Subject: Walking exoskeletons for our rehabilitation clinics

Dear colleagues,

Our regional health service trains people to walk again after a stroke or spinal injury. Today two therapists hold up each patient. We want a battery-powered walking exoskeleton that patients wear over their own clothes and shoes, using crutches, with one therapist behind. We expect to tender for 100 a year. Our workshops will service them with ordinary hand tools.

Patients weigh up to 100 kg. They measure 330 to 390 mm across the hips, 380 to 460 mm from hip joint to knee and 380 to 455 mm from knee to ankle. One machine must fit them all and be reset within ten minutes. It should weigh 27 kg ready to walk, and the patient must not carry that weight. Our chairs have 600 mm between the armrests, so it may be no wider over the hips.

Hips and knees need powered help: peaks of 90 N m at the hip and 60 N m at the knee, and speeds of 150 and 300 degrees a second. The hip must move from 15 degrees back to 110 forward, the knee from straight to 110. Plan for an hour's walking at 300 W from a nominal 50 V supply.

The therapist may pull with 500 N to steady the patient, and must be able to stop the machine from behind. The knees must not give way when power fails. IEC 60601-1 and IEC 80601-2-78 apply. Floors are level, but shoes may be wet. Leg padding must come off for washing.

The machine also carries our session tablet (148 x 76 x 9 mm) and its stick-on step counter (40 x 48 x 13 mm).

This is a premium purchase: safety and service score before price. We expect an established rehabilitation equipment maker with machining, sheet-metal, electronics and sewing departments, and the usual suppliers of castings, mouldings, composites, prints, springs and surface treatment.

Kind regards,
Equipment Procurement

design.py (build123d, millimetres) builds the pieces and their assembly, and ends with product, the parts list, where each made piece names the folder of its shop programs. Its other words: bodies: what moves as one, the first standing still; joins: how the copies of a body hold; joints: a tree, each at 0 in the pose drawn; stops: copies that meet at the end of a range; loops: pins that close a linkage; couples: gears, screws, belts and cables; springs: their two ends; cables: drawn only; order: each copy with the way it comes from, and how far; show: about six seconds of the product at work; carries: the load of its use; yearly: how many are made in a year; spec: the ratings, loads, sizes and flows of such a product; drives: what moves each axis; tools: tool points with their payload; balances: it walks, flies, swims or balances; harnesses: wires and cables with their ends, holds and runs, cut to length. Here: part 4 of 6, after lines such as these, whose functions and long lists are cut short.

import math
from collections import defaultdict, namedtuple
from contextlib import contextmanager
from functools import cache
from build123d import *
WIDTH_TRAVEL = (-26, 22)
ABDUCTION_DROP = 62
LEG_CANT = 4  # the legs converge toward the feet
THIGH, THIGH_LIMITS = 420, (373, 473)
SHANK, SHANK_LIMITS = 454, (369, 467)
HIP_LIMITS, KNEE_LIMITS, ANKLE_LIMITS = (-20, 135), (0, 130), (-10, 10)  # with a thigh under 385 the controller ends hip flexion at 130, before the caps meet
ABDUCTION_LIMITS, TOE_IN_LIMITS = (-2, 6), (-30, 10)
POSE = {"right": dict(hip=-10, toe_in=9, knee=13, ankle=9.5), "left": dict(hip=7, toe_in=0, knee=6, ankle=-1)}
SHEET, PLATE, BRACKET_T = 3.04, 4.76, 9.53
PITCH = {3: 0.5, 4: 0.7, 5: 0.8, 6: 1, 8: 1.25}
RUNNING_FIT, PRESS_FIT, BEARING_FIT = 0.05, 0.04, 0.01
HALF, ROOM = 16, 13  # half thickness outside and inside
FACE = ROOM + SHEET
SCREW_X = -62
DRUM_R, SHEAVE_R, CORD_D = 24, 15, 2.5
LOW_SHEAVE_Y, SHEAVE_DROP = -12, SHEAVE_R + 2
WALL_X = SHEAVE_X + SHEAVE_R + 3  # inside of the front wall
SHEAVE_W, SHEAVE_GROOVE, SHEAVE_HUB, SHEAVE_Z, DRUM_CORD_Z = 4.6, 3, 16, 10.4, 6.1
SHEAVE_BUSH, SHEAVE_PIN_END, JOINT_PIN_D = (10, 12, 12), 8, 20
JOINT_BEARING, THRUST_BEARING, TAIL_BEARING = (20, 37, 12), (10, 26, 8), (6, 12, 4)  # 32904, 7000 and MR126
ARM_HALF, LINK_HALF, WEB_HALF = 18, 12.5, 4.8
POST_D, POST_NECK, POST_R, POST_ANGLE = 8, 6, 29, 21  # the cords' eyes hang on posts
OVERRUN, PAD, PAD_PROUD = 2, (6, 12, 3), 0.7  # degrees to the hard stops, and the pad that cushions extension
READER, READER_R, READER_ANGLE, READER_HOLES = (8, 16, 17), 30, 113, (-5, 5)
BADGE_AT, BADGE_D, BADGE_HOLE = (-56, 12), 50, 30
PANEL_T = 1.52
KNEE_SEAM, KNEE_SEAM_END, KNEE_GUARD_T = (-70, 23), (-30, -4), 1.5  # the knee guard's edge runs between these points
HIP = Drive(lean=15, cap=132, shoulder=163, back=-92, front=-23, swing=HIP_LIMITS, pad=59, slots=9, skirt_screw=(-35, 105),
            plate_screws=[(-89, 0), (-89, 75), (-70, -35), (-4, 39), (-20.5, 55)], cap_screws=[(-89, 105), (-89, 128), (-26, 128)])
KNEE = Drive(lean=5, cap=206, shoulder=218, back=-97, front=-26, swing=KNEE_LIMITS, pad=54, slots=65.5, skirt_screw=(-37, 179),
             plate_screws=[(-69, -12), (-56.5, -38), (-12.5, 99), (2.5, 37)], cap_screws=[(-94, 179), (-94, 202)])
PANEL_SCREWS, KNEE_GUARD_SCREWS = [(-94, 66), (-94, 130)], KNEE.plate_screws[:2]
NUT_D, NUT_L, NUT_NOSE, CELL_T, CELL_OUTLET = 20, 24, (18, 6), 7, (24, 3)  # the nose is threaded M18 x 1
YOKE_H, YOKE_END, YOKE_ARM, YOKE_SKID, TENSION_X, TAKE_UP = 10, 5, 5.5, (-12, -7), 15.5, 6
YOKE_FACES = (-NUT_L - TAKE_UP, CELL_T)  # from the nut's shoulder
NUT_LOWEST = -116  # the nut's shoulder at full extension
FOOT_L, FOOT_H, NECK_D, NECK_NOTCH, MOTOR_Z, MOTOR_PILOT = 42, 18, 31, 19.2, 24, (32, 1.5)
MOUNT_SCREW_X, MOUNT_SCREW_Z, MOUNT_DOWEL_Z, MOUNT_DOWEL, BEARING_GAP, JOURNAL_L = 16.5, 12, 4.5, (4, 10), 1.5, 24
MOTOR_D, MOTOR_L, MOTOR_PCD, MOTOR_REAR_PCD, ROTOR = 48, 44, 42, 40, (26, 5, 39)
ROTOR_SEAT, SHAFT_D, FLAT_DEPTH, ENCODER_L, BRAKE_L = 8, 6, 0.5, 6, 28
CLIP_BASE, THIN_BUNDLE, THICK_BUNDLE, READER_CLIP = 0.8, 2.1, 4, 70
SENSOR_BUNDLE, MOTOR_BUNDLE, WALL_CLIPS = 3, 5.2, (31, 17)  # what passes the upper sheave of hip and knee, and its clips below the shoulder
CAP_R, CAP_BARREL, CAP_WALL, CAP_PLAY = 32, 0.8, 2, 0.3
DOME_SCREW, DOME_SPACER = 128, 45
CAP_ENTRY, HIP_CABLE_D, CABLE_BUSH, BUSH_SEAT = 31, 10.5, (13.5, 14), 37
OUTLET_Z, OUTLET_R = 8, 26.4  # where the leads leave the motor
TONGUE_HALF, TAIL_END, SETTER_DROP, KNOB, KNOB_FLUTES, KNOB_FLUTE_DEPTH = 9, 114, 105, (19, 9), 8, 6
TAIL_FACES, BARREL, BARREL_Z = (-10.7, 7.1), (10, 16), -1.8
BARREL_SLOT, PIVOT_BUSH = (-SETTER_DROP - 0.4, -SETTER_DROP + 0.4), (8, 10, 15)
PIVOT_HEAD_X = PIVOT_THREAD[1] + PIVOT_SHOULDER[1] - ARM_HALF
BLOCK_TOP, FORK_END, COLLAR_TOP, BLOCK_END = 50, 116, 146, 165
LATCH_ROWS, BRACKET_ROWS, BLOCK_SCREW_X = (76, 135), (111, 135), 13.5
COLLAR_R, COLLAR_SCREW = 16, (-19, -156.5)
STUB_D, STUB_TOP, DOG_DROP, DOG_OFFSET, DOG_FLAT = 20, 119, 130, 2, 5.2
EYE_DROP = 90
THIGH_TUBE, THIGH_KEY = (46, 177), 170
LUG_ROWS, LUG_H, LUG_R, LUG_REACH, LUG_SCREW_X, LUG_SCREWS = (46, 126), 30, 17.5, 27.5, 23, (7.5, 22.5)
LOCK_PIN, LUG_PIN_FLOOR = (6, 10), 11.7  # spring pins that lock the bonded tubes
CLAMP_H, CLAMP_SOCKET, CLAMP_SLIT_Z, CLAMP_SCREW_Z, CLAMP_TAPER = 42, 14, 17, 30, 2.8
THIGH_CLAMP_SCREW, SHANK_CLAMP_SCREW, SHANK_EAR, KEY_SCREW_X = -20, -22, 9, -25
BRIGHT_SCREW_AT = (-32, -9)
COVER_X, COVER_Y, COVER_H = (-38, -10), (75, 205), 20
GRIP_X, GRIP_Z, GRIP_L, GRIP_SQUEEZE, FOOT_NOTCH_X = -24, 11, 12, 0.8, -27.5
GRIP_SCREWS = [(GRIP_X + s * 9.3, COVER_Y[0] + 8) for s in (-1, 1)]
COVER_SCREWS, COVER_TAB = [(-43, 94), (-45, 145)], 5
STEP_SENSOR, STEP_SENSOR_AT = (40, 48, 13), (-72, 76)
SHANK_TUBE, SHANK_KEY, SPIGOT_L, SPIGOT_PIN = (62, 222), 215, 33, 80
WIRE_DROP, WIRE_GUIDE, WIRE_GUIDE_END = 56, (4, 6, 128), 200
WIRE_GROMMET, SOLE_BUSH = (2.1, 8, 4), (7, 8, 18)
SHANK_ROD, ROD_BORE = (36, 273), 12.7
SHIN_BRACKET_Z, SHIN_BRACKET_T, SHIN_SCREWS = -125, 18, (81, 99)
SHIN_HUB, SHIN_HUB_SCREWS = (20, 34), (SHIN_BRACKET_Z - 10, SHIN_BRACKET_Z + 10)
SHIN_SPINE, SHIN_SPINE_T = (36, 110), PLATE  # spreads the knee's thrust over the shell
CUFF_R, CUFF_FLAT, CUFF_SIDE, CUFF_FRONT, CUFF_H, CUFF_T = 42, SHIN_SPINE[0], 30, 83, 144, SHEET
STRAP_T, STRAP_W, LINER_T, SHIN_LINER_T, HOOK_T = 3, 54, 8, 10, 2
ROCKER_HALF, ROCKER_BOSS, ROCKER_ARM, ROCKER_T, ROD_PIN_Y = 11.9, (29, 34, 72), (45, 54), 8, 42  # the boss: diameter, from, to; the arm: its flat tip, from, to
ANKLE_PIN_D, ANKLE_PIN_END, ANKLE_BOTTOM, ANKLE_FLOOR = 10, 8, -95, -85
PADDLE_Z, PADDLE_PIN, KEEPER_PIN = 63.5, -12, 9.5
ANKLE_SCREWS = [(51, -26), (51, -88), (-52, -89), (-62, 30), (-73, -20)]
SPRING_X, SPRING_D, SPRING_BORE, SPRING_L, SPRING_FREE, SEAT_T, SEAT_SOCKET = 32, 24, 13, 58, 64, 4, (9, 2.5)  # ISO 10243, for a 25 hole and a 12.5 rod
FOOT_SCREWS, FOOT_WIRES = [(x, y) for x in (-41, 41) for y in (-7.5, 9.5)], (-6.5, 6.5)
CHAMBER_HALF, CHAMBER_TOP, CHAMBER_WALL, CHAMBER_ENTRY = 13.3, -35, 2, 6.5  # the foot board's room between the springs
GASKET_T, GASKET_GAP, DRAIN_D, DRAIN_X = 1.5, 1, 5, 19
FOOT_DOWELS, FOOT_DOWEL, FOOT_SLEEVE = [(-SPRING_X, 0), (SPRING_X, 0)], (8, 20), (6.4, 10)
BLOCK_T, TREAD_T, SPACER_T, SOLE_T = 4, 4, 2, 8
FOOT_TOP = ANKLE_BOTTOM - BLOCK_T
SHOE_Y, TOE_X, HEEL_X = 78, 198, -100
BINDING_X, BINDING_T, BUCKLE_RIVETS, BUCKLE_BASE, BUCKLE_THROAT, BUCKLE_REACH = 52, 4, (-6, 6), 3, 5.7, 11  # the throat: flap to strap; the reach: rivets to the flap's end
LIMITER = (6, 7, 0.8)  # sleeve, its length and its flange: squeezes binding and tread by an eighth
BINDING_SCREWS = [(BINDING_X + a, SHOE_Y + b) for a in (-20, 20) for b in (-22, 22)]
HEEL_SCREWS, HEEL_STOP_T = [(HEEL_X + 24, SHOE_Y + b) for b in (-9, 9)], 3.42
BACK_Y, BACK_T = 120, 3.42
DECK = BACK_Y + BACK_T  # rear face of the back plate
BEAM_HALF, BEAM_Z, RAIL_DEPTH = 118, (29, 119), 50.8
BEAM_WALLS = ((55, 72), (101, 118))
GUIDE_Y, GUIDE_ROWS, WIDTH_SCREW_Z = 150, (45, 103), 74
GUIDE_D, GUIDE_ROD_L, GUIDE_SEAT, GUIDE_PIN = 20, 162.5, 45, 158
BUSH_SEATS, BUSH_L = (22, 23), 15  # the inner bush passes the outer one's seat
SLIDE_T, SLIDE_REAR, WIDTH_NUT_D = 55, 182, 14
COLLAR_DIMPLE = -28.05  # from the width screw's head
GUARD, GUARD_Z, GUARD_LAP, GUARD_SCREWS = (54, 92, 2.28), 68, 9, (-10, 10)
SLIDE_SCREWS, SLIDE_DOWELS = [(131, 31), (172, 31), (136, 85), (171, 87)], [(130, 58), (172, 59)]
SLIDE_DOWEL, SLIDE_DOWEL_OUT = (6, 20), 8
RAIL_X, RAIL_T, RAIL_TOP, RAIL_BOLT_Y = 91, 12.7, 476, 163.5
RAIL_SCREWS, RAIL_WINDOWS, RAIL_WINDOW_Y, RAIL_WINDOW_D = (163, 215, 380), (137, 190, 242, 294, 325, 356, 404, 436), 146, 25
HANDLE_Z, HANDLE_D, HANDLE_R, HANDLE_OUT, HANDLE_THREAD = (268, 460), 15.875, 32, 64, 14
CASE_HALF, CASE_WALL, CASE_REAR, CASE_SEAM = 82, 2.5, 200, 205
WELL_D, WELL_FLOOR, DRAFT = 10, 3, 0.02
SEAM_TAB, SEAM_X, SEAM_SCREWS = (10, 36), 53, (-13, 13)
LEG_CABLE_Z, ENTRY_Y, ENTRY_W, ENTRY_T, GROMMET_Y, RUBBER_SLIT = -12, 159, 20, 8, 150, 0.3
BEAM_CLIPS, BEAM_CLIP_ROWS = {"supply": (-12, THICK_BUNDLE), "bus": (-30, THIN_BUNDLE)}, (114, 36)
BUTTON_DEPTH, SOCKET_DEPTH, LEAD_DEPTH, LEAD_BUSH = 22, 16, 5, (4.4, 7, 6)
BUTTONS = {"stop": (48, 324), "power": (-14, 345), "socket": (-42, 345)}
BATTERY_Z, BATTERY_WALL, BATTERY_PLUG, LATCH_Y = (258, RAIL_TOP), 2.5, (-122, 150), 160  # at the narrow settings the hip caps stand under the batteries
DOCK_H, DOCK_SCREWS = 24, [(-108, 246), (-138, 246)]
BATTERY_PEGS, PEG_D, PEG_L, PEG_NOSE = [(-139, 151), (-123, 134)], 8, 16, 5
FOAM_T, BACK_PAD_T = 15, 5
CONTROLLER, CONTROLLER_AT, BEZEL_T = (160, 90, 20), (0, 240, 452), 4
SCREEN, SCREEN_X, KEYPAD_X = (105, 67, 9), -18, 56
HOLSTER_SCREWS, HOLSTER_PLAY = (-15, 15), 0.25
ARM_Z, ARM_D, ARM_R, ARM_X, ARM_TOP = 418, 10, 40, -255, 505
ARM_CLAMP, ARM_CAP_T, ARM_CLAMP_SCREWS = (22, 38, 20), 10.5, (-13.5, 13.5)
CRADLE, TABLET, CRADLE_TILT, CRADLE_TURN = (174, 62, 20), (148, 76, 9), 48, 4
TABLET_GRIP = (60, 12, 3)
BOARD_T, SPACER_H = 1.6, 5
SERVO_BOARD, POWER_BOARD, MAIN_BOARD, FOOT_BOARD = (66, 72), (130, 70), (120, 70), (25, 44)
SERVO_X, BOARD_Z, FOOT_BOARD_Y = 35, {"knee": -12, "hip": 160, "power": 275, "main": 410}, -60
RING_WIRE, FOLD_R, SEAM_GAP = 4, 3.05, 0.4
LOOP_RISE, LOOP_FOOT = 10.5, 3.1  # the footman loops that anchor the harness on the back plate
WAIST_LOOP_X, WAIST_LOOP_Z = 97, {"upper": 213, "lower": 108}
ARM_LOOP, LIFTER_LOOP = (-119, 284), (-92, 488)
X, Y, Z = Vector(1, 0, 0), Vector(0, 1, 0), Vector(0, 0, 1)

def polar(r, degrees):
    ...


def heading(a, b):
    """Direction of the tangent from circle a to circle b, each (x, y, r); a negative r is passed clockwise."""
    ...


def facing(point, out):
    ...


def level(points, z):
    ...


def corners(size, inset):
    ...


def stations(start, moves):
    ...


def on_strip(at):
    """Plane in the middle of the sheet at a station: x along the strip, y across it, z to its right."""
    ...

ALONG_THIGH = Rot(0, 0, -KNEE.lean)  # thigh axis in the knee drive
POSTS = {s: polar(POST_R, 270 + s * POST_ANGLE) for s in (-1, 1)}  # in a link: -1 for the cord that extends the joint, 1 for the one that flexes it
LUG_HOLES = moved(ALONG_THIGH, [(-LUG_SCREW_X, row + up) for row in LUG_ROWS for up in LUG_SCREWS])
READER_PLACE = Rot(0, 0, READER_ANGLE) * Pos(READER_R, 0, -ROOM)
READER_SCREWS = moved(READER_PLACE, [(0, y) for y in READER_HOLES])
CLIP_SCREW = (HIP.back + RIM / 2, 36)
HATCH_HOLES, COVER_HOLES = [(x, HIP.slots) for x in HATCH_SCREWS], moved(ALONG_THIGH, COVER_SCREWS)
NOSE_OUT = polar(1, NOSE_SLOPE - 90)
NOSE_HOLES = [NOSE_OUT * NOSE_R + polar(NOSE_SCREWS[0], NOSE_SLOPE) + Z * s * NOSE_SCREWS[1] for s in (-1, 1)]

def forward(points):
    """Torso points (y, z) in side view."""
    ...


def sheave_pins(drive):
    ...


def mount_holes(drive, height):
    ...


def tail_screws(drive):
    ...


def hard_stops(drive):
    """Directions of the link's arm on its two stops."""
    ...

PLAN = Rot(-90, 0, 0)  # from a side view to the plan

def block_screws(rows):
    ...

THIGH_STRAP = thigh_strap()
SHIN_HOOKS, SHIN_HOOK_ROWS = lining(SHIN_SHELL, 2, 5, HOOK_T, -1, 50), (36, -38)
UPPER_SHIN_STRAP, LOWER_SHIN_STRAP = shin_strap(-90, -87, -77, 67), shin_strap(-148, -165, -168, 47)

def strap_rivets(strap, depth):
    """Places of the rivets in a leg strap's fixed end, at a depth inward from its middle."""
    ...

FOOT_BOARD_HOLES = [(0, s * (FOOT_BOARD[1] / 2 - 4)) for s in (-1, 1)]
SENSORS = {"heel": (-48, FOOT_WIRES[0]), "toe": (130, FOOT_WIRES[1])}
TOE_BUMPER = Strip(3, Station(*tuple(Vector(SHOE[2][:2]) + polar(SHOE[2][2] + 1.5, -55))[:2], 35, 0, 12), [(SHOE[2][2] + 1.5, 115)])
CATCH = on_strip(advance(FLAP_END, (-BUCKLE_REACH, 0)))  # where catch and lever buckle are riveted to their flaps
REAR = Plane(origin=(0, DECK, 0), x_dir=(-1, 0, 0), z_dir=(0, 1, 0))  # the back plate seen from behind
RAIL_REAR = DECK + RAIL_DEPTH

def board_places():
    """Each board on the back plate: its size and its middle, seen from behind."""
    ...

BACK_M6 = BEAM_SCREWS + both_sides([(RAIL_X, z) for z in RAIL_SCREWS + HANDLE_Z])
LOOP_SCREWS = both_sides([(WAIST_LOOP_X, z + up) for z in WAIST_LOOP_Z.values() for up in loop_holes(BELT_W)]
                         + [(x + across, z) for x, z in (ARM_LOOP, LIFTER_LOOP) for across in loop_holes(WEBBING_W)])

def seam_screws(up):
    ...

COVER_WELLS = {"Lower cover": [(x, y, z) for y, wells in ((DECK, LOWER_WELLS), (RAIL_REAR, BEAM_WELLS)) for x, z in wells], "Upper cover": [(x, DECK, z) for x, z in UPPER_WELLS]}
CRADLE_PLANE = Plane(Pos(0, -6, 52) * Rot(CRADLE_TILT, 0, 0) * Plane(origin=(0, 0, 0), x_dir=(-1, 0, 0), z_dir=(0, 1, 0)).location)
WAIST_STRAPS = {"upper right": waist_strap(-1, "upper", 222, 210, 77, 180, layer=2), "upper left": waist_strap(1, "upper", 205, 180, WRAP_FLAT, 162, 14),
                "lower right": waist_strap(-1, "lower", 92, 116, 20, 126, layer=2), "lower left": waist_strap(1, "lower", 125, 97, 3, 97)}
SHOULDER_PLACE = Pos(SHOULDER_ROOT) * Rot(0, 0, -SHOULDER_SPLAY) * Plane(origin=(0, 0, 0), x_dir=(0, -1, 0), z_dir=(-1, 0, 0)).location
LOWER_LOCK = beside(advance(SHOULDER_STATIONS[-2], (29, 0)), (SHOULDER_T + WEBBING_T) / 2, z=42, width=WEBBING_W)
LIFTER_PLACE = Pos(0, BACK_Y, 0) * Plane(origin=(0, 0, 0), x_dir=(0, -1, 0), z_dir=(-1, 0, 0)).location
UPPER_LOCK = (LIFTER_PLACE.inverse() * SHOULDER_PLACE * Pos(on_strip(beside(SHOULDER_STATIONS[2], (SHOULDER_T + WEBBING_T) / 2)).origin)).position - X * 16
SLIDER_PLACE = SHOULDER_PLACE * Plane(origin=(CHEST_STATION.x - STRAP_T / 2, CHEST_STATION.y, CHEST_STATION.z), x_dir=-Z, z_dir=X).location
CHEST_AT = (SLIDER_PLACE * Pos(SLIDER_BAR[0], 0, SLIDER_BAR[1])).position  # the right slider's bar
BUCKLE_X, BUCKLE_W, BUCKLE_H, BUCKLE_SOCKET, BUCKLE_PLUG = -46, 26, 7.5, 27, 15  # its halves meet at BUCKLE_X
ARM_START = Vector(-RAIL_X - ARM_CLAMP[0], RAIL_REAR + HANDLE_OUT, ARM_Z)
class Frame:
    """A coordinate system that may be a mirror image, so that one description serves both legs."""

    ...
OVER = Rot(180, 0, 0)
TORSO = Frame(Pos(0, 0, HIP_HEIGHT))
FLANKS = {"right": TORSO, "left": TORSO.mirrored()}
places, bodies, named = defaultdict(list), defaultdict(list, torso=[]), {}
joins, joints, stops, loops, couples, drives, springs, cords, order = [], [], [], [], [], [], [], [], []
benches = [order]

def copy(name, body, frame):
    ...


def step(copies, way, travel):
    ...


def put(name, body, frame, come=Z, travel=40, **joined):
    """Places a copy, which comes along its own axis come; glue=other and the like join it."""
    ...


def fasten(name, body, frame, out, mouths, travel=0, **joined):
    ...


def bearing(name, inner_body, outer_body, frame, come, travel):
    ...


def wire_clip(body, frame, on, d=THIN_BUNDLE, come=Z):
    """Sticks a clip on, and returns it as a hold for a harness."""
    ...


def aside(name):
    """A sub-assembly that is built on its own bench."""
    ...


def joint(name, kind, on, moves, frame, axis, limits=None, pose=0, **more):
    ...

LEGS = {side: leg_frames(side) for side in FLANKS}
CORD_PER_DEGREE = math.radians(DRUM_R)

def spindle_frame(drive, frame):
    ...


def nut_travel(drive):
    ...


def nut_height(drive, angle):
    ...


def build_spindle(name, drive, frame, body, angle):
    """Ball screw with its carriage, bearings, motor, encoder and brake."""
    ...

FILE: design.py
def reeve_cords(drive, frame, link_frame, body, yokes, link_body, angle):
    """Four separate cords, two each way: from a post of a yoke over a sheave and round the drum to a post of the link.
    They are bought to length, wound endless from creep-resistant HMPE with an eye at each end, and pre-stretched; each breaks at 10 kN.
    The eyes are hung on before spindle and link go into the housing, whose walls then keep them on."""
    nut_y, arm = drive.shoulder + nut_height(drive, angle), 270 - drive.lean + angle
    lift_off = POST_ANGLE + math.degrees(math.acos(DRUM_R / POST_R))
    for (x, y), yoke, face, turn, leave in zip(sheave_pins(drive), yokes, YOKE_FACES, (1, -1), (arm + lift_off - 360, arm - lift_off)):
        run, lane = heading((x, y, turn * SHEAVE_R), (0, 0, -turn * DRUM_R)), SHEAVE_Z if turn > 0 else DRUM_CORD_Z
        meet, eye = (run + turn * 90) % 360, (POST_D + CORD_D) / 2
        count = math.ceil(abs(leave - meet) / 40)
        wrap = [meet + (leave - meet) * k / count for k in range(count + 1)]
        for s in (-1, 1):
            point = lambda on, p, z, way: [on, frame.at(p.X, p.Y, s * z), frame.way(polar(1, way))]
            start = point(yoke, Vector(SCREW_X, nut_y + face - turn * (YOKE_H / 2 + eye)), SHEAVE_Z, -turn * 90)
            over = [point(body, Vector(x, y) + polar(SHEAVE_R, way - turn * 90), SHEAVE_Z, way) for way in (-turn * 90, 0, run)]
            round_drum = [point(body if a == meet else link_body, polar(DRUM_R + 0.1, a), lane, a - turn * 90) for a in wrap]
            end = point(link_body, polar(POST_R, arm + turn * POST_ANGLE) - polar(eye, leave - turn * 90), lane, leave - turn * 90)
            cords.append({"d": CORD_D, "finish": "black plastic", "through": [start, *over, *round_drum, end]})


def build_drive(name, kind, drive, frame, link_frame, body, link_body, angle):
    """A hip or knee drive with its link, but without its caps."""
    spindle = build_spindle(name, drive, spindle_frame(drive, frame), body, angle)
    with aside(f"{name} link") as hub:
        link = put(f"{kind} link", link_body, link_frame)
        rings = [bearing("Joint bearing", body, link_body, link_frame * facing((0, 0, s * (LINK_HALF - JOINT_BEARING[2])), Z * s), Z, 12) for s in (-1, 1)]
        put("Joint scale", link_body, link_frame, Z, 20, glue=link)
        put("Cord post", link_body, link_frame * Pos(POSTS[-1]), Z, 25, press=link)
        put("Dowel 8x25", link_body, link_frame * Pos(POSTS[1] - Z * LINK_HALF), Z, 28, press=link)
        if drive is KNEE:
            named[name, "grommet"] = put("Wire grommet", link_body, link_frame * Pos(0, -WIRE_DROP, LINK_HALF - WIRE_GROMMET[2]), Z, 6, glue=link)
            named[name, "guide"] = put("Wire guide", link_body, link_frame * Pos(0, -WIRE_GUIDE_END) * PLAN, -Z, 25, glue=link)

    with aside(f"{name} train") as train:
        step([spindle], None, 0)
        for end, (x, y) in zip(("lower", "upper"), sheave_pins(drive)):
            with aside(f"{name} {end} sheave") as spool:
                sheave = put("Sheave", body, frame * Pos(x, y))
                for s in (-1, 1):  # the bushes stand out a little, and keep the wheels off the walls
                    put("Sheave bush", body, frame * facing((x, y, s * (ROOM - 0.1 - SHEAVE_BUSH[2])), Z * s), Z, 15, press=sheave)
            if drive is HIP or end == "upper":
                step([spool], frame.way(X), 35)

    with aside(f"{name} drive") as unit:
        housing, stop = put(f"{kind} housing", body, frame), hard_stops(drive)[0]
        bed = polar(drive.pad, stop) + polar(ARM_HALF + PAD[2] - PAD_PROUD, stop - 90) + Z * (ROOM / 2)
        put("Stop pad", body, frame * Plane(origin=bed, x_dir=polar(1, stop), z_dir=polar(1, stop + 90)), Z, 10, glue=housing)
        named[name, "reader"] = put("Joint reader", body, frame * READER_PLACE, Z, 30)
        fasten("Sunk screw M3x8", body, frame, -Z, level(READER_SCREWS, -HALF))
        named[name, "cell clip"] = wire_clip(body, frame * Pos(SCREW_X + CELL_OUTLET[0], drive.shoulder + NUT_LOWEST + nut_travel(drive) / 2 + 6, -ROOM), housing)
        if drive is HIP:
            wall = Pos(-DRUM_R - SHEAVE_R, 0) * Rot(0, 0, heading((-DRUM_R - SHEAVE_R, 0, 0), (*sheave_pins(HIP)[1], 0)) - 90)
            named[name, "wall"] = wire_clip(body, frame * wall * Pos(SHEAVE_DROP, READER_CLIP) * Rot(0, -90, 0), housing, come=X)
        low, high = (frame * Pos(WALL_X, drive.shoulder - drop) * Rot(0, -90, 0) for drop in WALL_CLIPS)  # they lead wires between the wheels of the upper sheave
        bundle = SENSOR_BUNDLE if drive is HIP else MOTOR_BUNDLE
        named[name, "low"] = wire_clip(body, low, housing, bundle, X)
        step([train], frame.way(Z), 45)
        named[name, "high"] = wire_clip(body, high, housing, bundle, Y)
        fasten("Sunk screw M3x8", body, frame, -Z, level(tail_screws(drive), -HALF))
        fasten("Button screw M5x10", body, frame, -Z, level(mount_holes(drive, MOUNT_SCREW_Z), -HALF))
        if drive is KNEE:
            step([f"@{name} lower sheave"], frame.way(Z), 30)
        for x, y in sheave_pins(drive):
            put("Sheave pin", body, frame * Pos(x, y), Z, 32)
        put("Joint pin", body, frame, -Z, 35)
        put("Shim", body, frame * Pos(0, 0, -ROOM), Z, 32)
        step([hub], frame.way(Z), 32)
        named[name, "last inside"] = put("Shim", body, frame * Pos(0, 0, LINK_HALF), Z, 6)
        plate = put(f"{kind} plate", body, frame, Z, 15)
        guarded = KNEE_GUARD_SCREWS if drive is KNEE else []
        fasten("Button screw M3x10", body, frame, Z, level(drive.plate_screws[len(guarded):], FACE))
        if guarded:
            put("Knee guard", body, frame, Vector(-1, -0.5), 60)
            for s in (-1, 1):
                fasten("Button screw M3x10", body, frame, Z * s, level(guarded, s * (FACE + KNEE_GUARD_T)))
        fasten("Button screw M5x10", body, frame, Z, level(mount_holes(drive, MOUNT_SCREW_Z), FACE))
        put("Pin cap", body, frame * Pos(0, 0, FACE), Z, 5)
        fasten("Button screw M6x12", body, frame, Z, [(0, 0, FACE + 2)])
        # All pins now stand in two bores. The tension nuts are turned through the slots until the cords are taut, and three quarters of a turn more; so too in service
        if drive is HIP:
            put("Hip hatch", body, frame * Pos(0, 0, -HALF - PANEL_T / 2), -Z, 10)
            fasten("Button screw M3x4", body, frame, -Z, level(HATCH_HOLES, -HALF - PANEL_T))
            fasten("Bright screw M3x5", body, frame, NOSE_OUT, NOSE_HOLES)
    joins.extend([outer, link, "press"] for _, outer in rings)  # back to back; the inner rings slide on the pin, and its cap preloads them
    joint(name, "hinge", body, link_body, frame, Z, drive.swing, angle)
    couples.append({"follows": f"{name} nut", "drive": name, "ratio": CORD_PER_DEGREE, "cable": True})
    reeve_cords(drive, frame, link_frame, body, (f"{name} tensioner", f"{name} nut"), link_body, angle)
    named.update({(name, "housing"): housing, (name, "plate"): plate, (name, "link"): link})
    return unit


SCREW_TIP = ANKLE_FLOOR + 2 * SEAT_T + SPRING_L - SEAT_SOCKET[1]


def spring_ends(leg, x):
    """A spring leans as the ankle flexes, and stands on the edge of its end coil."""
    floor, tip = Vector(leg.ankle.at(x, ANKLE_FLOOR + SEAT_T, 0)), Vector(leg.rocker.at(x, SCREW_TIP, 0))
    along = (tip - floor).normalized()
    lean = lambda frame: along.cross(Vector(frame.way(Y))).length
    return floor + along * (SPRING_D / 2 * lean(leg.ankle)), tip - along * (SEAT_T - SEAT_SOCKET[1] + 3.4 * lean(leg.rocker))

def build_foot(side):
    """Ankle with its rod, foot plate, sensors and binding."""
    leg, foot, rod_body = LEGS[side], f"{side} foot", f"{side} shank rod"
    layer = lambda z: leg.ankle * PLAN * Pos(0, 0, z)
    ends = {x: spring_ends(leg, x) for x in (-SPRING_X, SPRING_X)}
    upper_seat = lambda low, high: Frame(facing(high, low - high)) * Pos(0, 0, -SEAT_T)  # it swivels on its screw's tip
    with aside(f"{side} rocker") as upright:
        rocker = put("Ankle rocker", rod_body, leg.rocker)
        for s in (-1, 1):
            put("Ankle bush", rod_body, leg.rocker * facing((0, 0, s * ROCKER_HALF), Z * s), Z, 12, press=rocker)
        put("Lead grommet", rod_body, leg.shank_rod * PLAN * Pos(0, 0, SHANK_ROD[0] - 2.5), Z, 45, glue=rocker)
        rod = put("Shank rod", rod_body, leg.shank_rod * PLAN, Z, 45, glue=rocker)
        fasten("Set screw M5x8", rod_body, leg.rocker, -X, [(-ROCKER_BOSS[0] / 2, ROD_PIN_Y, 0)])
        named[side, "rocker grommet"] = put("Wire grommet", rod_body, leg.rocker * Pos(0, 17, ROCKER_T - WIRE_GROMMET[2]), Z, 10, glue=rocker)
        tip = leg.rocker * Pos(SPRING_X, SCREW_TIP)
        adjuster = put("Ankle adjuster", rod_body, tip * PLAN, Z, 35)
        put("Adjuster paddle", rod_body, tip * Pos(0, PADDLE_Z), Y, 20)
        put("Paddle pin", rod_body, tip * Pos(0, PADDLE_Z + PADDLE_PIN, 6), Z, 14, press=adjuster)
        put("Spring seat", rod_body, upper_seat(*ends[SPRING_X]), Z, 5)
    with aside(f"{side} foot") as unit:
        housing = put("Ankle housing", foot, leg.ankle)
        named[foot, "board"] = mount_board("Foot board", foot, leg.ankle * Pos(0, FOOT_BOARD_Y, -ROOM), FOOT_BOARD_HOLES)
        named[side, "chamber grommet"] = put("Wire grommet", foot, leg.ankle * Pos(0, CHAMBER_TOP, CHAMBER_ENTRY) * PLAN, Z, 10, glue=housing)  # bedded in silicone with its wires
        put("Ankle pin", foot, leg.ankle, Z, 35)
        step([upright], leg.ankle.way(Z), 35)
        for x, (low, high) in ends.items():  # both springs stay free: the rear screw is not in yet, and the rocker leans back
            put("Spring seat", foot, leg.ankle * Pos(x, ANKLE_FLOOR) * PLAN, Z, 3)
            name = f"Ankle spring {side} {'front' if x > 0 else 'rear'}"
            spring_lengths[name] = math.floor(20 * (high - low).length) / 20
            spring = copy(name, foot, Frame(facing(low, high - low)))
            step([spring], leg.ankle.way(Z), 30)
            springs.append({"copy": spring, "from": [foot, list(low)], "to": [rod_body, list(high)]})
        put("Spring seat", rod_body, upper_seat(*ends[-SPRING_X]), -Z, 5.5)
        put("Paddle pin", rod_body, tip * Pos(0, KEEPER_PIN, 6), Z, 20, press=adjuster)
        fasten("Dowel 8x20", foot, layer(ANKLE_FLOOR + 2), -Z, level(FOOT_DOWELS, 0), press=housing)  # they locate the foot plate and the lower seats
        put("Ankle block", foot, layer(FOOT_TOP + BLOCK_T / 2), -Z, 10)
        fasten("Foot sleeve", foot, layer(ANKLE_BOTTOM), -Z, level(FOOT_SCREWS, 0), travel=10)  # the screws clamp metal on metal
        plate = put("Foot plate", foot, layer(FOOT_TOP - PLATE / 2), -Z, 10)
        fasten("Button screw M6x18", foot, layer(FOOT_TOP - PLATE), -Z, level(FOOT_SCREWS, 0))
        for x in FOOT_WIRES:
            put("Sole wire bush", foot, layer(ANKLE_FLOOR - SOLE_BUSH[2]) * Pos(x, -5), -Z, 22, glue=plate)
        between = layer(FOOT_TOP - PLATE - SPACER_T / 2)
        spacer = put("Sole spacer", foot, between, -Z, 10, glue=plate)
        for sensor in SENSORS:
            named[side, sensor] = put(f"{sensor.capitalize()} sensor", foot, between, -Z, 10, glue=plate)
        sole = put("Sole", foot, between * Pos(0, 0, -(SPACER_T + SOLE_T) / 2), -Z, 10, glue=spacer)
        put("Toe bumper", foot, layer(FOOT_TOP - TOE_BUMPER.start.width / 2), X, 10, glue=sole)
        named[side, "tread"] = put("Tread", foot, layer(FOOT_TOP + TREAD_T / 2), Z, 10, glue=plate)
        put("Heel stop", foot, layer(FOOT_TOP) * Pos(HEEL_X, SHOE_Y) * Plane.XZ, Y, 10)
        fasten("Sunk screw M4x8", foot, layer(FOOT_TOP + HEEL_STOP_T), Z, level(HEEL_SCREWS, 0))
        front = layer(FOOT_TOP + TREAD_T) * Pos(BINDING_X, SHOE_Y) * Plane.YZ
        with aside(f"{side} binding") as saddle:
            leather = put("Binding", foot, front)
            for flap in (front, front.mirrored()):
                put("Flap edging", foot, flap, X, 10, sew=leather)
            inner, outer = front * CATCH, front.mirrored() * CATCH
            catch, base, lever = put("Shoe buckle", foot, inner, Z, 10), copy("Lever base", foot, outer), copy("Buckle lever", foot, outer)
            step([base, lever], outer.way(Z), 10)
            for buckle, at in ((catch, inner), (base, outer)):
                fasten("Rivet 4x7", foot, at, Z, [(0, y, BUCKLE_BASE) for y in BUCKLE_RIVETS], travel=22, stake=buckle)
        step([saddle], front.way(Y), 10)
        fasten("Binding sleeve", foot, layer(FOOT_TOP), Z, level(BINDING_SCREWS, 0), travel=10)
        fasten("Button screw M4x12", foot, layer(FOOT_TOP + sum(LIMITER[1:])), Z, level(BINDING_SCREWS, 0))
        strap = put("Instep strap", foot, front, "threaded")
        joins.append([catch, strap, "clamp"])
    joint(f"{side} ankle", "hinge", rod_body, foot, leg.ankle, Z, ANKLE_LIMITS, POSE[side]["ankle"], holds_by="load", after=raised(side))
    stops.extend({"joint": f"{side} ankle", "at": limit - POSE[side]["ankle"], "between": [rocker, housing]} for limit in ANKLE_LIMITS)
    named.update({(side, "shank rod"): rod, (side, "rocker"): rocker, (side, "foot plate"): plate})
    return unit


spring_lengths = {}


def close_ankle(side):
    """Once the foot is plugged in, the plate gives the pin its second bore. Only then does the rear screw preload both springs."""
    leg, foot = LEGS[side], f"{side} foot"
    with aside(f"{side} ankle lid") as lid:
        put("Chamber gasket", foot, leg.ankle * Pos(0, 0, ROOM - GASKET_T), -Z, 10, glue=put("Ankle plate", foot, leg.ankle))
    step([lid], leg.ankle.way(Z), 10)
    fasten("Button screw M3x12", foot, leg.ankle, Z, level(ANKLE_SCREWS, ROOM + PLATE))
    fasten("Set screw M8x30", f"{side} shank rod", leg.rocker, Y, [(-SPRING_X, SCREW_TIP + 30, 0)])


def raised(side):
    """The leg is swung clear of the floor before its ankle flexes or its settings are changed."""
    return {f"{side} hip": 50 - POSE[side]["hip"]}


def mount_board(name, body, frame, holes):
    step([copy("Board spacer", body, frame * Pos(x, y)) for x, y in holes], frame.way(Z), 30)
    board = put(name, body, frame * Pos(0, 0, SPACER_H), Z, 50)
    fasten("Cap screw M3x10", body, frame, Z, level(holes, SPACER_H + BOARD_T))
    return board


def build_leg(side):
    """All that hangs on the hip link."""
    leg, pose = LEGS[side], POSE[side]
    fork, rod_body, thigh, shank, knee = (f"{side} {link}" for link in ("abduction block", "thigh rod", "thigh", "shank", "knee"))
    knee_drive, foot = build_drive(knee, "Knee", KNEE, leg.knee_drive, leg.shank.mirrored(), thigh, shank, pose["knee"]), build_foot(side)
    thigh_plan, shank_plan = leg.thigh * PLAN, leg.shank * PLAN

    with aside(f"{side} thigh sleeve") as sleeve:
        tube = put("Thigh tube", thigh, thigh_plan)
        for row in reversed(LUG_ROWS):
            lug = put("Tube lug", thigh, thigh_plan * Pos(0, 0, row), -Z, row, glue=tube)
            fasten("Lock pin", thigh, thigh_plan, X, [(LUG_PIN_FLOOR + LOCK_PIN[1], 0, row + LUG_H / 2)], travel=20, press=lug)
        at = thigh_plan * Pos(0, 0, THIGH_TUBE[1] - CLAMP_SOCKET)
        thigh_clamp = put("Thigh clamp", thigh, at, Z, 20, glue=tube)
        fasten("Bright screw M5x8", thigh, at, Z, [(*BRIGHT_SCREW_AT, CLAMP_H)])
        rod = put("Thigh rod", rod_body, leg.rod * PLAN, Z, 130)
        thigh_key = fasten("Set screw M5x16", thigh, thigh_plan, -X, [(KEY_SCREW_X, 0, THIGH_KEY)], travel=32)
        fasten("Bright screw M6x25", thigh, at, -Y, [(THIGH_CLAMP_SCREW, 6 - LUG_R, CLAMP_SCREW_Z)])

    with aside(f"{side} shank tube") as lower:
        tube = put("Shank tube", shank, shank_plan)
        put("Shin bracket", shank, shank_plan * Pos(0, 0, SHIN_BRACKET_Z), Z, 80, glue=tube)
        fasten("Button screw M5x8", shank, shank_plan, -Y, [(0, -SHIN_HUB[0], z) for z in SHIN_HUB_SCREWS])  # their tips stand in the tube's wall
        collar = shank_plan * Pos(0, 0, CLAMP_SOCKET - SHANK_TUBE[1]) * OVER
        shank_clamp = put("Shank clamp", shank, collar, Z, 20, glue=tube)

    with aside(f"{side} leg") as unit:
        step([knee_drive], None, 0)
        step([sleeve], leg.thigh.way(-X), 20)
        fasten("Button screw M5x10", thigh, leg.knee_drive, Z, level(LUG_HOLES, FACE))
        fasten("Button screw M5x10", thigh, leg.knee_drive, -Z, level(LUG_HOLES, -HALF))
        named[side, "foot clip"] = wire_clip(thigh, leg.knee_drive * ALONG_THIGH * Pos(FOOT_NOTCH_X, COVER_Y[0] + 18, FACE), named[knee, "plate"])
        step([lower], leg.shank.way(-Y), WIRE_GUIDE_END - SHANK_TUBE[0] + 5)
        joins.append([tube, named[knee, "link"], "glue"])
        for s in (-1, 1):
            fasten("Lock pin", shank, leg.shank, Z * s, [(0, -SPIGOT_PIN, s * 14)], travel=15, press=named[knee, "link"])
        step([foot], leg.shank.way(-Y), 80)
        shank_key = fasten("Set screw M5x16", shank, shank_plan, -X, [(KEY_SCREW_X, 0, -SHANK_KEY)], travel=23)
        named[side, "foot on"], = fasten("Button screw M5x16", shank, Frame(places["Shank clamp"][-1]), -Y, [(SHANK_CLAMP_SCREW, -SHANK_EAR, CLAMP_SCREW_Z)])
        close_ankle(side)
        shell = named[side, "shell"] = put("Shin shell", shank, shank_plan, -X, 10)
        inside = CUFF_FRONT - CUFF_T / 2
        named[side, "spine"] = put("Shin spine", shank, shank_plan * Plane(origin=(inside, sum(SHIN_SCREWS) / 2, SHIN_BRACKET_Z), x_dir=Y, z_dir=-X), Z, 10)
        fasten("Sunk screw M5x16", shank, shank_plan, -X, [(inside - SHIN_SPINE_T, y, SHIN_BRACKET_Z) for y in SHIN_SCREWS])
        for name, strap, row in zip(("Upper shin", "Lower shin"), (UPPER_SHIN_STRAP, LOWER_SHIN_STRAP), SHIN_HOOK_ROWS):
            put("Shin hook tape", shank, shank_plan * Pos(0, 0, row), Vector(1, 1, 0), 10, glue=shell)
            band = put(f"{name} strap", shank, shank_plan, "wound", glue=shell)  # bonded and riveted at one end; its loop face closes on the hook tape
            put(f"{name} edging", shank, shank_plan, "wound", sew=band)
            fasten("Rivet 4x6", shank, shank_plan, Y, strap_rivets(strap, STRAP_T / 2 + CUFF_T), stake=shell)
        put("Shin liner", shank, shank_plan, Z, 160, glue=shell)  # by hook and loop, to be washed
        yoke = put("Abduction block", fork, leg.block, Y, 50)
        dog = fasten("Set screw M5x12", fork, leg.block, X, [(ARM_HALF, -DOG_DROP, DOG_OFFSET)])
        fasten("Button screw M8x25", fork, leg.block, Z, [(*COLLAR_SCREW, LINK_HALF)])
        put("Cable eye", fork, leg.block * Plane(origin=(ARM_HALF, -EYE_DROP, 0), x_dir=(0, 0, 1), z_dir=(1, 0, 0)), Z, 9)
    named[side, "barrel nut"] = put("Barrel nut", f"{side} abduction nut", leg.block * Plane(origin=(BARREL[1] / 2, -SETTER_DROP, barrel_height(0)), x_dir=Z, z_dir=X), Z, 20)
    fasten("Pivot bush", f"{side} hip link", leg.hip_link, X, [(-PIVOT_BUSH[2] / 2, -ABDUCTION_DROP, 0)], travel=20, press=named[f"{side} hip", "link"])
    step([unit], leg.block.way(-Y), 70)
    fasten("Pivot screw", fork, leg.block, X, [(PIVOT_HEAD_X, -ABDUCTION_DROP, 0)], travel=2 * ARM_HALF + 2)
    named[side, "latch plate"] = put("Latch plate", fork, leg.block * Pos(0, 0, LINK_HALF), Z, 10)
    fasten("Button screw M4x10", fork, leg.block, Z, level(block_screws(LATCH_ROWS), LINK_HALF + SHEET))

    joint(f"{side} abduction", "hinge", f"{side} hip link", fork, leg.block * Pos(0, -ABDUCTION_DROP), -X, ABDUCTION_LIMITS, after=raised(side))
    joint(f"{side} thigh rotation", "hinge", fork, rod_body, leg.rod * Pos(0, -COLLAR_TOP), Y, TOE_IN_LIMITS, pose["toe_in"], holds_by=[yoke, rod], after=raised(side))
    joint(f"{side} thigh length", "slide", rod_body, thigh, leg.thigh * Pos(0, THIGH_KEY), -Y, THIGH_LIMITS, THIGH, holds_by=[thigh_clamp, rod], after=raised(side))
    joint(f"{side} shank length", "slide", shank, f"{side} shank rod", leg.shank * Pos(0, -SHANK_KEY), -Y, SHANK_LIMITS, SHANK, holds_by=[shank_clamp, named[side, "shank rod"]], after=raised(side))
    for entry, pairs in zip(joints[-3:], ([[*dog, rod]] * 2, [[*thigh_key, rod]] * 2, [[*shank_key, named[side, "shank rod"]]] * 2)):
        stops.extend({"joint": entry["name"], "at": at, "between": pair} for at, pair in zip(entry["range"], pairs))


def barrel_height(abduction):
    """Where the nut in the hip link's tail stands along the abduction screw."""
    return (Rot(abduction - LEG_CANT, 0, 0) * Pos(0, ABDUCTION_DROP - SETTER_DROP, BARREL_Z)).position.Z


def fit_abduction_screw(side, bracket):
    """Captive between thigh bracket and latch plate, it swings the leg by the hip link's tail, and locks itself."""
    leg, fork, nut_body, screw_body = LEGS[side], *(f"{side} abduction {part}" for part in ("block", "nut", "screw"))
    axis, link, nut = (leg.block * Pos(0, -SETTER_DROP)).unmirrored(), named[f"{side} hip", "link"], named[side, "barrel nut"]
    screw, = fasten("Button screw M6x45", screw_body, axis, -Z, [(0, 0, -LINK_HALF - BRACKET_T)])
    put("Abduction knob", screw_body, axis * Pos(0, 0, LINK_HALF + SHEET + RUNNING_FIT), Z, 10, glue=screw)
    at_nut, travel = axis * Pos(0, 0, barrel_height(0)), [barrel_height(limit) - barrel_height(0) for limit in ABDUCTION_LIMITS]
    joint(nut_body, "slide", fork, nut_body, at_nut, Z, sorted(travel))
    joint(screw_body, "hinge", fork, screw_body, axis, Z, [-way * 360 / PITCH[6] for way in travel], holds_by=[nut, screw], after=raised(side))
    couples.append({"follows": nut_body, "drive": screw_body, "ratio": -PITCH[6] / 360, "between": [nut, screw]})
    loops.append({"between": [f"{side} hip link", nut_body], "at": at_nut.at(0, 0, 0), "axis": axis.way(X),
                  "type": "slot", "along": leg.hip_link.way(Y)})
    stops.extend({"joint": f"{side} abduction", "at": at, "between": [end, link]} for at, end in zip(ABDUCTION_LIMITS, (named[side, "latch plate"], bracket)))


def build_frame():
    """Pelvis beam with its slides, back plate, rails, boards and battery docks."""
    rear = TORSO * REAR
    beam = put("Pelvis beam", "torso", rear)
    for side, flank in FLANKS.items():
        slide, body = LEGS[side].slide * Pos(0, 0, -HALF), f"{side} slide"
        named[side, "rail"] = put("Spine rail", "torso", flank * Pos(-RAIL_X, 0), Z, 10)
        fasten("Button screw M6x12", "torso", flank, -Z, [(-RAIL_X, RAIL_BOLT_Y, BEAM_Z[1] - 3.5)], travel=105)
        for name, (near, far) in zip(("Inner guide bush", "Outer guide bush"), BEAM_WALLS):
            fasten(name, "torso", flank, -X, [(BUSH_L - far, GUIDE_Y, z) for z in GUIDE_ROWS], travel=BEAM_HALF - near + 3, press=beam)
        named[side, "width nut"] = put("Width nut", "torso", flank * facing((-BEAM_HALF, GUIDE_Y, WIDTH_SCREW_Z), -X), Z, 20, press=beam)
        rods = [slide * Pos(-GUIDE_Y, z, GUIDE_SEAT - SLIDE_T) * OVER for z in GUIDE_ROWS]
        with aside(body) as carriage:
            carrier = put("Slide block", body, slide)
            guard = slide * Plane(origin=(-SLIDE_REAR, GUARD_Z, GUARD_LAP - SLIDE_T), x_dir=-Z, z_dir=-X)
            put("Slide guard", body, guard, Z, 10)
            fasten("Button screw M4x10", body, guard, Z, [(0, up, GUARD[2]) for up in GUARD_SCREWS])
            guides = [put("Guide rod", body, at, Z, GUIDE_SEAT + 5, glue=carrier) for at in rods]
        step([carriage], slide.way(Z), 100)
        pins = [put("Stop pin", body, at * facing((15, 0, GUIDE_PIN), X), Z, 45, press=guide) for at, guide in zip(rods, guides)]
        joint(f"{side} hip width", "slide", "torso", body, slide * Pos(-GUIDE_Y, WIDTH_SCREW_Z), Z, WIDTH_TRAVEL)
        stops.extend({"joint": f"{side} hip width", "at": at, "between": [piece, beam]} for at, piece in zip(WIDTH_TRAVEL, (carrier, pins[0])))
    named["back plate"] = put("Back plate", "torso", rear, -Z, 10)
    fasten("Button screw M6x12", "torso", rear, -Z, level([p for p in BACK_M6 if p[1] not in HANDLE_Z], -BACK_T))
    for name, (size, (x, z)) in board_places().items():
        kind = "Servo" if size is SERVO_BOARD else name.capitalize()
        named[name, "board"] = mount_board(f"{kind} board", "torso", rear * Pos(x, z) * Rot(0, 0, 180 * name.endswith("hip")), corners(size, 4))
    for side, flank in FLANKS.items():
        across = lambda x, y, z: TORSO * Pos(flank.local((x, y, z))) * Plane.YZ
        named[side, "grommet"] = put("Grommet", "torso", across(-RAIL_X, RAIL_WINDOW_Y, RAIL_WINDOWS[0]), Z if flank.flipped else -Z, 15, glue=named[side, "rail"])
        named[side, "entry"] = put("Cable entry", "torso", across(ENTRY_T / 2 - CASE_HALF, DECK, LEG_CABLE_Z), X, 15, glue=named["back plate"])
        for lead, (x, d) in BEAM_CLIPS.items():
            named[side, lead, "clips"] = {f"clip {k}": wire_clip("torso", flank * Pos(x, RAIL_DEPTH, z) * REAR, beam, d) for k, z in enumerate(BEAM_CLIP_ROWS, 1)}
        with aside(f"{side} dock") as unit:
            dock = put("Battery dock", "torso", flank)
            fasten("Insert M4x6", "torso", flank, -Y, [(x, DECK, z) for x, z in DOCK_SCREWS], press=dock)
            named[side, "socket"] = put("Battery socket", "torso", flank * Pos(*BATTERY_PLUG, BATTERY_Z[0]), Z, 20, glue=dock)
        step([unit], flank.way(Y), 55)
        fasten("Button screw M4x10", "torso", flank, -Y, [(x, BACK_Y, z) for x, z in DOCK_SCREWS])


def hang_hip(side):
    leg, body, screw_body = LEGS[side], f"{side} slide", f"{side} width screw"
    drive = build_drive(f"{side} hip", "Hip", HIP, leg.hip_drive, leg.hip_link, body, f"{side} hip link", POSE[side]["hip"])
    axis = (leg.slide * Pos(-GUIDE_Y, WIDTH_SCREW_Z, ROOM - 5)).unmirrored()
    with aside(f"{side} hip") as unit:
        step([drive], None, 0)
        put("Badge", body, leg.hip_drive * Pos(*BADGE_AT, FACE), Z, 6, glue=named[f"{side} hip", "plate"])
        housing, (front, rear) = named[f"{side} hip", "housing"], map(Vector, level(forward(SLIDE_DOWELS), -HALF - SLIDE_DOWEL_OUT))
        put("Dowel 6x20", body, leg.slide * Pos(front), -Z, 15, press=housing)
        put("Diamond pin 6x20", body, leg.slide * Plane(origin=rear + Z * SLIDE_DOWEL[1], x_dir=front - rear, z_dir=-Z), Z, 15, press=housing)  # relieved toward the dowel
        screw = put("Width screw", screw_body, axis, Z, 160)
        put("Width collar", screw_body, axis * Pos(0, 0, COLLAR_DIMPLE - 4), -Z, 130)
        fasten("Set screw M4x6", screw_body, axis, X, [(8.5, 0, COLLAR_DIMPLE)])
    step([unit], leg.slide.way(Z), 130)
    fasten("Cap screw M6x25", body, leg.slide, Z, level(forward(SLIDE_SCREWS), ROOM - 15))
    joint(screw_body, "hinge", body, screw_body, axis, Z, [travel * 360 / WIDTH_LEAD for travel in WIDTH_TRAVEL])
    couples.append({"follows": f"{side} hip width", "drive": screw_body, "ratio": WIDTH_LEAD / 360, "between": [named[side, "width nut"], screw], "unit": True})


WIDTH_LEAD = 1.5  # Tr8 x 1.5


def close_leg(side):
    """Caps, covers and the thigh bracket with its strap, once the cables lie."""
    leg, thigh, fork = LEGS[side], f"{side} thigh", f"{side} abduction block"
    for kind, drive, frame, body in (("Hip", HIP, leg.hip_drive, f"{side} slide"), ("Knee", KNEE, leg.knee_drive, thigh)):
        head = frame * Pos(SCREW_X, drive.cap)
        for s, half in ((1, head), (-1, (head * Rot(0, 180, 0)).mirrored())):
            cap = copy(f"{kind} cap", body, half)
            benches[-1].append({"put": [cap], "path": [[14 * v for v in half.way(Z)], [200 * v for v in half.way(Y)]]})
            fasten("Button screw M3x10", body, frame, Z * s, level(drive.cap_screws, s * (FACE + CAP_WALL)), travel=50)
            fasten("Button screw M3x5", body, frame, Z * s, [(*drive.skirt_screw, s * (FACE + CAP_WALL))], travel=50)
            if drive is HIP and s > 0:
                named[side, "bush"] = put("Cable bush", body, head * Pos(-BUSH_SEAT, CAP_ENTRY) * Rot(0, -90, 0), -X, 12, glue=cap)
            if drive is KNEE:
                if s > 0:
                    put("Dome spacer", body, head * Pos(0, DOME_SCREW, -DOME_SPACER / 2), -Z, 25)
                fasten("Button screw M3x8", body, head, Z * s, [(0, DOME_SCREW, s * (DOME_SPACER / 2 + CAP_WALL))])
                flank = FACE if s > 0 else -HALF
                put("Knee panel", body, frame * Pos(0, 0, flank + s * PANEL_T / 2), Z * s, 10)
                fasten("Button screw M3x10", body, frame, Z * s, level(PANEL_SCREWS, flank + s * PANEL_T))
    fasten("Button screw M3x4", thigh, leg.knee_drive, -Z, level(COVER_HOLES, -HALF - PANEL_T))
    cover = leg.knee_drive * ALONG_THIGH * Pos(0, 0, FACE)
    put("Cable saddle", thigh, cover, Z, 20)
    named[side, "cable cover"] = put("Cable cover", thigh, cover, Z, 20)
    fasten("Tapping screw 2.9x13", thigh, cover, Z, level(GRIP_SCREWS, GRIP_Z + 3.5))
    fasten("Button screw M3x8", thigh, cover, Z, level(COVER_SCREWS, COVER_TAB))
    if side == "right":
        put("Step sensor", thigh, cover * Pos(*STEP_SENSOR_AT, PANEL_T), Z, 15, glue="Knee panel-1")
    named[side, "clip"] = put("Cable clip", f"{side} slide", clip_frame(side), Z, 10)
    fasten("Button screw M3x8", f"{side} slide", clip_frame(side), Z, [(0, 0, 2)])
    bracket = named[side, "bracket"] = put("Thigh bracket", fork, leg.block * PLAN, Y, 10)
    fasten("Button screw M4x16", fork, leg.block, -Z, level(block_screws(BRACKET_ROWS), -LINK_HALF - BRACKET_T))
    fit_abduction_screw(side, bracket)
    put("Thigh pad", fork, leg.block * PLAN, Vector(-1, 1, 0), 15, glue=bracket)  # by hook and loop, to be washed
    put("Thigh hook tape", fork, leg.block * PLAN, Vector(1, 0.5, 0), 5, glue=bracket)
    band = put("Thigh strap", fork, leg.block * PLAN, "wound", glue=bracket)  # bonded and riveted at one end; its loop face closes on the hook tape
    put("Thigh edging", fork, leg.block * PLAN, "wound", sew=band)
    fasten("Rivet 4x12", fork, leg.block * PLAN, -Y, strap_rivets(THIGH_STRAP, -STRAP_T / 2 - BRACKET_T), stake=bracket)


def clip_frame(side):
    return LEGS[side].hip_drive * Pos(*CLIP_SCREW, -HALF) * Rot(0, 0, 25) * OVER

def close_back():
    """Covers, handles, batteries, controller and tablet holder."""
    with aside("upper cover") as unit:
        put("Upper cover", "torso", TORSO)
        for part, (x, z) in zip(("Stop button", "Power button", "Controller socket"), BUTTONS.values()):
            put(part, "torso", TORSO * facing((x, CASE_REAR, z), Y), Z, 30)
            put("Panel nut", "torso", TORSO * facing((x, CASE_REAR - CASE_WALL, z), -Y), Z, 30)
        mouths = lambda y: [(x, y, CONTROLLER_AT[2] - 15) for x in HOLSTER_SCREWS]
        with aside("holster") as holster:
            fasten("Insert M4x6", "torso", TORSO, -Y, mouths(CASE_REAR), press=put("Holster", "torso", CONTROLLER_FRAME))
        step([holster], TORSO.way(Y), 10)
        fasten("Button screw M4x10", "torso", TORSO, -Y, mouths(CASE_REAR - CASE_WALL))
        for x, y, z in seam_screws(0):
            put("Seam tab", "torso", TORSO * Pos(x, y - CASE_WALL, z) * Plane.XZ, Z, 10)
        fasten("Button screw M3x6", "torso", TORSO, Y, seam_screws(SEAM_SCREWS[1]))
    step([unit], TORSO.way(Y), 60)
    put("Lower cover", "torso", TORSO, Y, 60)
    fasten("Button screw M3x6", "torso", TORSO, Y, [(x, y + WELL_FLOOR, z) for wells in COVER_WELLS.values() for x, y, z in wells], travel=95)
    fasten("Button screw M3x6", "torso", TORSO, Y, seam_screws(SEAM_SCREWS[0]))
    for side, flank in FLANKS.items():
        with aside(f"{side} handle") as handle:
            put("Handle", "torso", flank * Pos(-RAIL_X, RAIL_REAR))
            if side == "right":
                grip = TORSO * Pos(-RAIL_X, ARM_START.Y, ARM_Z)  # above the hand, which has 107 of straight bar
                put("Arm clamp", "torso", grip * Rot(0, 0, 180), X, 15)
                put("Arm clamp cap", "torso", grip, X, 15)
                fasten("Cap screw M4x16", "torso", grip, X, [(ARM_CAP_T - 4, y, 0) for y in ARM_CLAMP_SCREWS])
        step([handle], flank.way(Y), 30)
        fasten("Button screw M6x65", "torso", flank, -Y, [(-RAIL_X, BACK_Y, z) for z in HANDLE_Z])
        with aside(f"{side} battery") as battery:
            case = put("Battery case", "torso", flank)
            put("Cell pack", "torso", flank, Z, 260)
            put("Battery lid", "torso", flank, Z, 8, glue=case)
        step([battery], flank.way(Z), PEG_L + 2)
        fasten("Latch screw M5x10", "torso", flank, Z, [(-RAIL_X, LATCH_Y, RAIL_TOP + 4)])

    with aside("bezel") as front:
        face = CONTROLLER_FRAME * Pos(0, 0, CONTROLLER[2])
        bezel = put("Controller bezel", "torso", face)
        put("Touchscreen", "torso", face * Pos(SCREEN_X, 0, -SCREEN[2]), -Z, 10, glue=bezel)
        put("Keypad", "torso", face * Pos(KEYPAD_X, 0, BEZEL_T), Z, 10, glue=bezel)
    with aside("controller") as controller:
        case = put("Controller case", "torso", CONTROLLER_FRAME, snap="Holster-1")
        named["lead grommet"] = put("Lead grommet", "torso", face * facing((SCREEN_X, 3 - CONTROLLER[1] / 2, -LEAD_DEPTH), -Y), Z, 8, glue=case)
        step([front], face.way(Z), 15)
        fasten("Tapping screw 2.9x13", "torso", face, Z, level(corners(CONTROLLER, 6.5), BEZEL_T))
    step([controller], face.way(Y), 65)

    put("Gooseneck", "torso", TORSO * Pos(ARM_START), -X, 15)
    head = TORSO * Pos(ARM_X, ARM_START.Y, ARM_TOP) * Rot(0, 0, CRADLE_TURN)
    with aside("cradle") as holder:
        cradle = put("Tablet cradle", "torso", head)
        put("Cradle insert", "torso", head, -Z, 12, press=cradle)
        put("Tablet grip", "torso", head * CRADLE_PLANE * Pos(0, TABLET_GRIP[1] / 2 + 1, -4), Y, 20, glue=cradle)
    step([holder], head.way(Z), 15)
    put("Tablet", "torso", head * CRADLE_PLANE * Pos(0, TABLET[1] / 2, -2), Y, 20, rests=cradle)  # the foam also holds it by friction


CONTROLLER_FRAME = TORSO * Plane(origin=CONTROLLER_AT, x_dir=(-1, 0, 0), z_dir=(0, 1, 0))


def dress():
    """The harness. Each of its eight straps hangs by a sewn eye in a footman loop, and the loops are screwed to the back plate; the pads carry nothing."""
    anchors = {}
    for side, flank in FLANKS.items():
        on_plate = lambda x, z: flank * Pos(x, BACK_Y, z) * Plane.XZ
        anchors.update({f"{row} {side}": put("Wide footman loop", "torso", on_plate(-WAIST_LOOP_X, z) * Rot(0, 0, 90), Z, 10) for row, z in WAIST_LOOP_Z.items()})
        anchors.update({f"{use} {side}": put("Narrow footman loop", "torso", on_plate(*at), Z, 10) for use, at in (("arm", ARM_LOOP), ("lifter", LIFTER_LOOP))})
    fasten("Button screw M4x6", "torso", TORSO * REAR, -Z, level(LOOP_SCREWS, -BACK_T - LOOP_FOOT))
    foam = put("Back foam", "torso", TORSO * REAR * Pos(0, 0, -BACK_T - FOAM_T), -Z, 20, glue=named["back plate"])  # by hook and loop, so that the screws under it can be reached
    pad = put("Back pad", "torso", TORSO * REAR * Pos(0, 0, -BACK_T - FOAM_T - BACK_PAD_T), -Z, 10, glue=foam)
    wings = {side: put("Wrap wing", "torso", flank, -Y, 10, sew=pad) for side, flank in FLANKS.items()}
    put("Belly piping", "torso", TORSO, -Y, 10, sew=put("Belly pad", "torso", TORSO, Y, 30, sew=wings["right"]))
    for name, strip in sorted(WAIST_STRAPS.items()):  # hook inside and loop outside: they close on the belly pad and on each other
        side = 1 if name.endswith("right") else -1
        put("D-ring", "torso", TORSO * on_strip(stations(strip.start, strip.moves)[-5]).offset(side * FOLD_R), Z * side, 20)
        put(f"Waist strap {name}", "torso", TORSO, "threaded", sew=wings[name.split()[1]])
    sliders = []
    for side, flank in FLANKS.items():
        at = flank * SHOULDER_PLACE
        strap = put("Shoulder strap", "torso", at, X, 10, sew=pad)
        put("Shoulder pad", "torso", at, "tied", sew=strap)  # pad, edging and rail are sewn on while the strap lies flat
        put("Shoulder edging", "torso", at, "tied", sew=strap)
        rail = put("Strap rail", "torso", at, "tied", sew=strap)
        sliders.append(put("Strap slider", "torso", flank * SLIDER_PLACE, Z, 8, clamp=rail))
        lower = at * Pos(on_strip(LOWER_LOCK).origin) * Rot(0, 0, LOWER_LOCK.heading)
        upper = flank * LIFTER_PLACE * Pos(UPPER_LOCK) * Rot(0, 180, 0)
        for name, frame, lock_frame in (("Shoulder webbing", at, lower), ("Lifter strap", flank * LIFTER_PLACE, upper)):
            lock = put("Ladder lock", "torso", lock_frame * PLAN, Z, 8)
            joins.append([put("Lock tab", "torso", lock_frame, "threaded", sew=strap), lock, "sew"])
            put(name, "torso", frame, "threaded")  # captive on its footman loop; it slides through the lock to tighten
    chest = TORSO * Pos(BUCKLE_X, CHEST_AT.Y + BUCKLE_H / 2, CHEST_AT.Z) * Plane.XZ
    buckle = [copy(f"Buckle {half}", "torso", chest) for half in ("socket", "plug")]
    step(buckle, chest.way(Z), 10)
    short, _ = (put(f"Chest strap {length}", "torso", TORSO, "threaded", sew=slider) for length, slider in zip(("short", "long"), sliders))
    joins.append([buckle[0], short, "sew"])  # the long strap slides through the plug to tighten
    named["strap loops"] = anchors


build_frame()
for leg_side in FLANKS:
    hang_hip(leg_side)
    build_leg(leg_side)
LAST_BEFORE_CABLES = order[-1]["put"][0]
for leg_side in FLANKS:
    close_leg(leg_side)
close_back()
dress()


# ---------------------------------------------------------------- wiring

harnesses = []
POWER_WIRE, SIGNAL_WIRE, MOTOR_AMPS = "AWG16 PTFE flex", "AWG26 PTFE flex", 6.5
COLOURS = {"VBUS": "red", "BRAKE_V": "red", "+12V": "red", "+3V3": "orange", "GND": "black", "CANH": "yellow", "CANL": "green", "PACK": "red", "MID": "blue", "U": "brown", "V": "black", "W": "grey", "SSI_CLK": "blue", "CELL_P": "green",
           "HAND_V": "red", "HANDH": "yellow", "HANDL": "green", "FOOT_V": "red", "LINK_A": "yellow", "LINK_B": "green", "ALIVE": "orange"}
LEG_LOOP = 750
HIP_BOW, SHANK_COIL, CONTROLLER_CORD = 215, 264, 1030
BUS_LEAD, HAND_LEAD, FOOT_LEAD = ("RUN", "GND", "CANH", "CANL"), ("HAND_V", "GND", "HANDH", "HANDL"), ("FOOT_V", "GND", "LINK_A", "LINK_B")
COMPUTER_LEAD = ("+12V", "GND", "CANH", "CANL", "RUN", "SENSE", "LEFT", "BOTH", "ALIVE", "HAND_V")
FEEDBACK = {"cell": (1, "+3V3", "GND", "CELL_P", "CELL_N"), "motor": (7, "TEMP", "GND"),
            "encoder": (9, "+3V3", "GND", "SSI_CLK", "MOTOR_DATA"), "reader": (13, "+3V3", "GND", "SSI_CLK", "JOINT_DATA")}  # first pin on the board, nets


def hold(frame, point, along, **how):
    return {**how, "at": frame.at(*point), "along": frame.way(along)}


def terminal(on, by, frame, point, out, row, **more):
    return {"on": on, "by": by, "at": frame.at(*point), "out": frame.way(out), "row": frame.way(row), **more}


def socket(board, reference, **more):
    return {"board": named[board, "board"], "ref": reference, **more}


def route(frame, *points):
    return [frame.at(*point) for point in points]


def leads(nets, a, b, size=SIGNAL_WIRE, amps=0.05, first=(1, 1)):
    return [[net, f"{a}.{first[0] + k}", f"{b}.{first[1] + k}", f"{size} {COLOURS.get(net, 'white')}", amps] for k, net in enumerate(nets)]


def screened(loom, drain, *groups):
    """A screened cable between the loom's two strips; each group (board plug, first pin, nets, unit) goes on in single wires at both ends.
    The screen is grounded at the board's end alone, by a drain wire to a pin of its own."""
    pin, cores = 1 + sum(len(cable["cores"]) for cable in loom["cables"]), []
    loom["wires"].append(["GND", drain, f"near.screen{len(loom['cables']) + 1}", f"{SIGNAL_WIRE} grey", 0.01])
    for plug, first, nets, unit in groups:
        taken = sum(wire[2].startswith(f"{unit}.") for wire in loom["wires"])
        loom["wires"] += leads(nets, plug, "near", first=(first, pin)) + leads(nets, "far", unit, first=(pin, taken + 1))
        cores += [[net, str(pin + k), str(pin + k), COLOURS.get(net, "white"), 0.05] for k, net in enumerate(nets)]
        pin += len(nets)
    loom["cables"].append({"kind": f"{len(cores)}x0.14 screened robot cable", "from": "near", "to": "far", "cores": cores})


def drive_loom(name, title, drive, frame):
    """What hip and knee share: the leads of motor, thermistor, brake, both encoders and the load cell, whose wires roll in a U beside the nut.
    The loom is laid in the open drive with its plugs on, so that a drive can be tried on the bench; its bushes and grommets are slit."""
    head, (side, axis), (x, z) = frame * Pos(SCREW_X, drive.shoulder), name.split(), CELL_OUTLET
    cell, out = nut_height(drive, POSE[side][axis]), -1 if drive is HIP else 1
    turn, rim = (NUT_LOWEST + cell) / 2 - 4, polar(MOTOR_D / 2, 25)
    loom = {"name": title, "after": named[name, "last inside"], "cables": [],
            "ends": {"phases": socket(name, "J2", after=LAST_BEFORE_CABLES), "feedback": socket(name, "J3", after=LAST_BEFORE_CABLES),
                     "motor": terminal(named[name, "motor"], "lead", head, (out * OUTLET_R, MOTOR_Z + OUTLET_Z, 0), -Y, Z),
                     "encoder": terminal(named[name, "encoder"], "lead", head, (out * rim.X, MOTOR_Z + MOTOR_L + ENCODER_L / 2, rim.Y), (out * 0.5, -1, 0.25), Z),
                     "brake": terminal(named[name, "brake"], "lead", head, (out * rim.X, MOTOR_Z + MOTOR_L + ENCODER_L + 4, -rim.Y), (out * 0.5, -1, -0.25), Z),
                     "cell": terminal(named[name, "cell"], "lead", head, (x, cell, z), -Y, Z),
                     "reader": terminal(named[name, "reader"], "lead", frame * READER_PLACE, (READER[0] / 2, 6, ROOM - 1), X, Z)},
            "holds": {"low": named[name, "low"], "high": named[name, "high"], "floor": named[name, "cell clip"]},
            "runs": [["low", WALL_CLIPS[0] - WALL_CLIPS[1], "high"],
                     ["floor", round(nut_travel(drive) / 2 + 38), *route(head, (x, turn, -11), (x, turn - 7.5, -4), (x, turn, z)), "cell"]],
            "wires": leads("UVW", "phases", "motor", POWER_WIRE, MOTOR_AMPS) + leads(("BRAKE_V", "BRAKE"), "feedback", "brake", amps=0.33, first=(5, 1))}
    group = lambda unit: ("feedback", FEEDBACK[unit][0], FEEDBACK[unit][1:], unit)
    screened(loom, "feedback.17", group("cell"), group("motor"))
    screened(loom, "feedback.18", group("encoder"), group("reader"))
    harnesses.append(loom)
    return loom, head
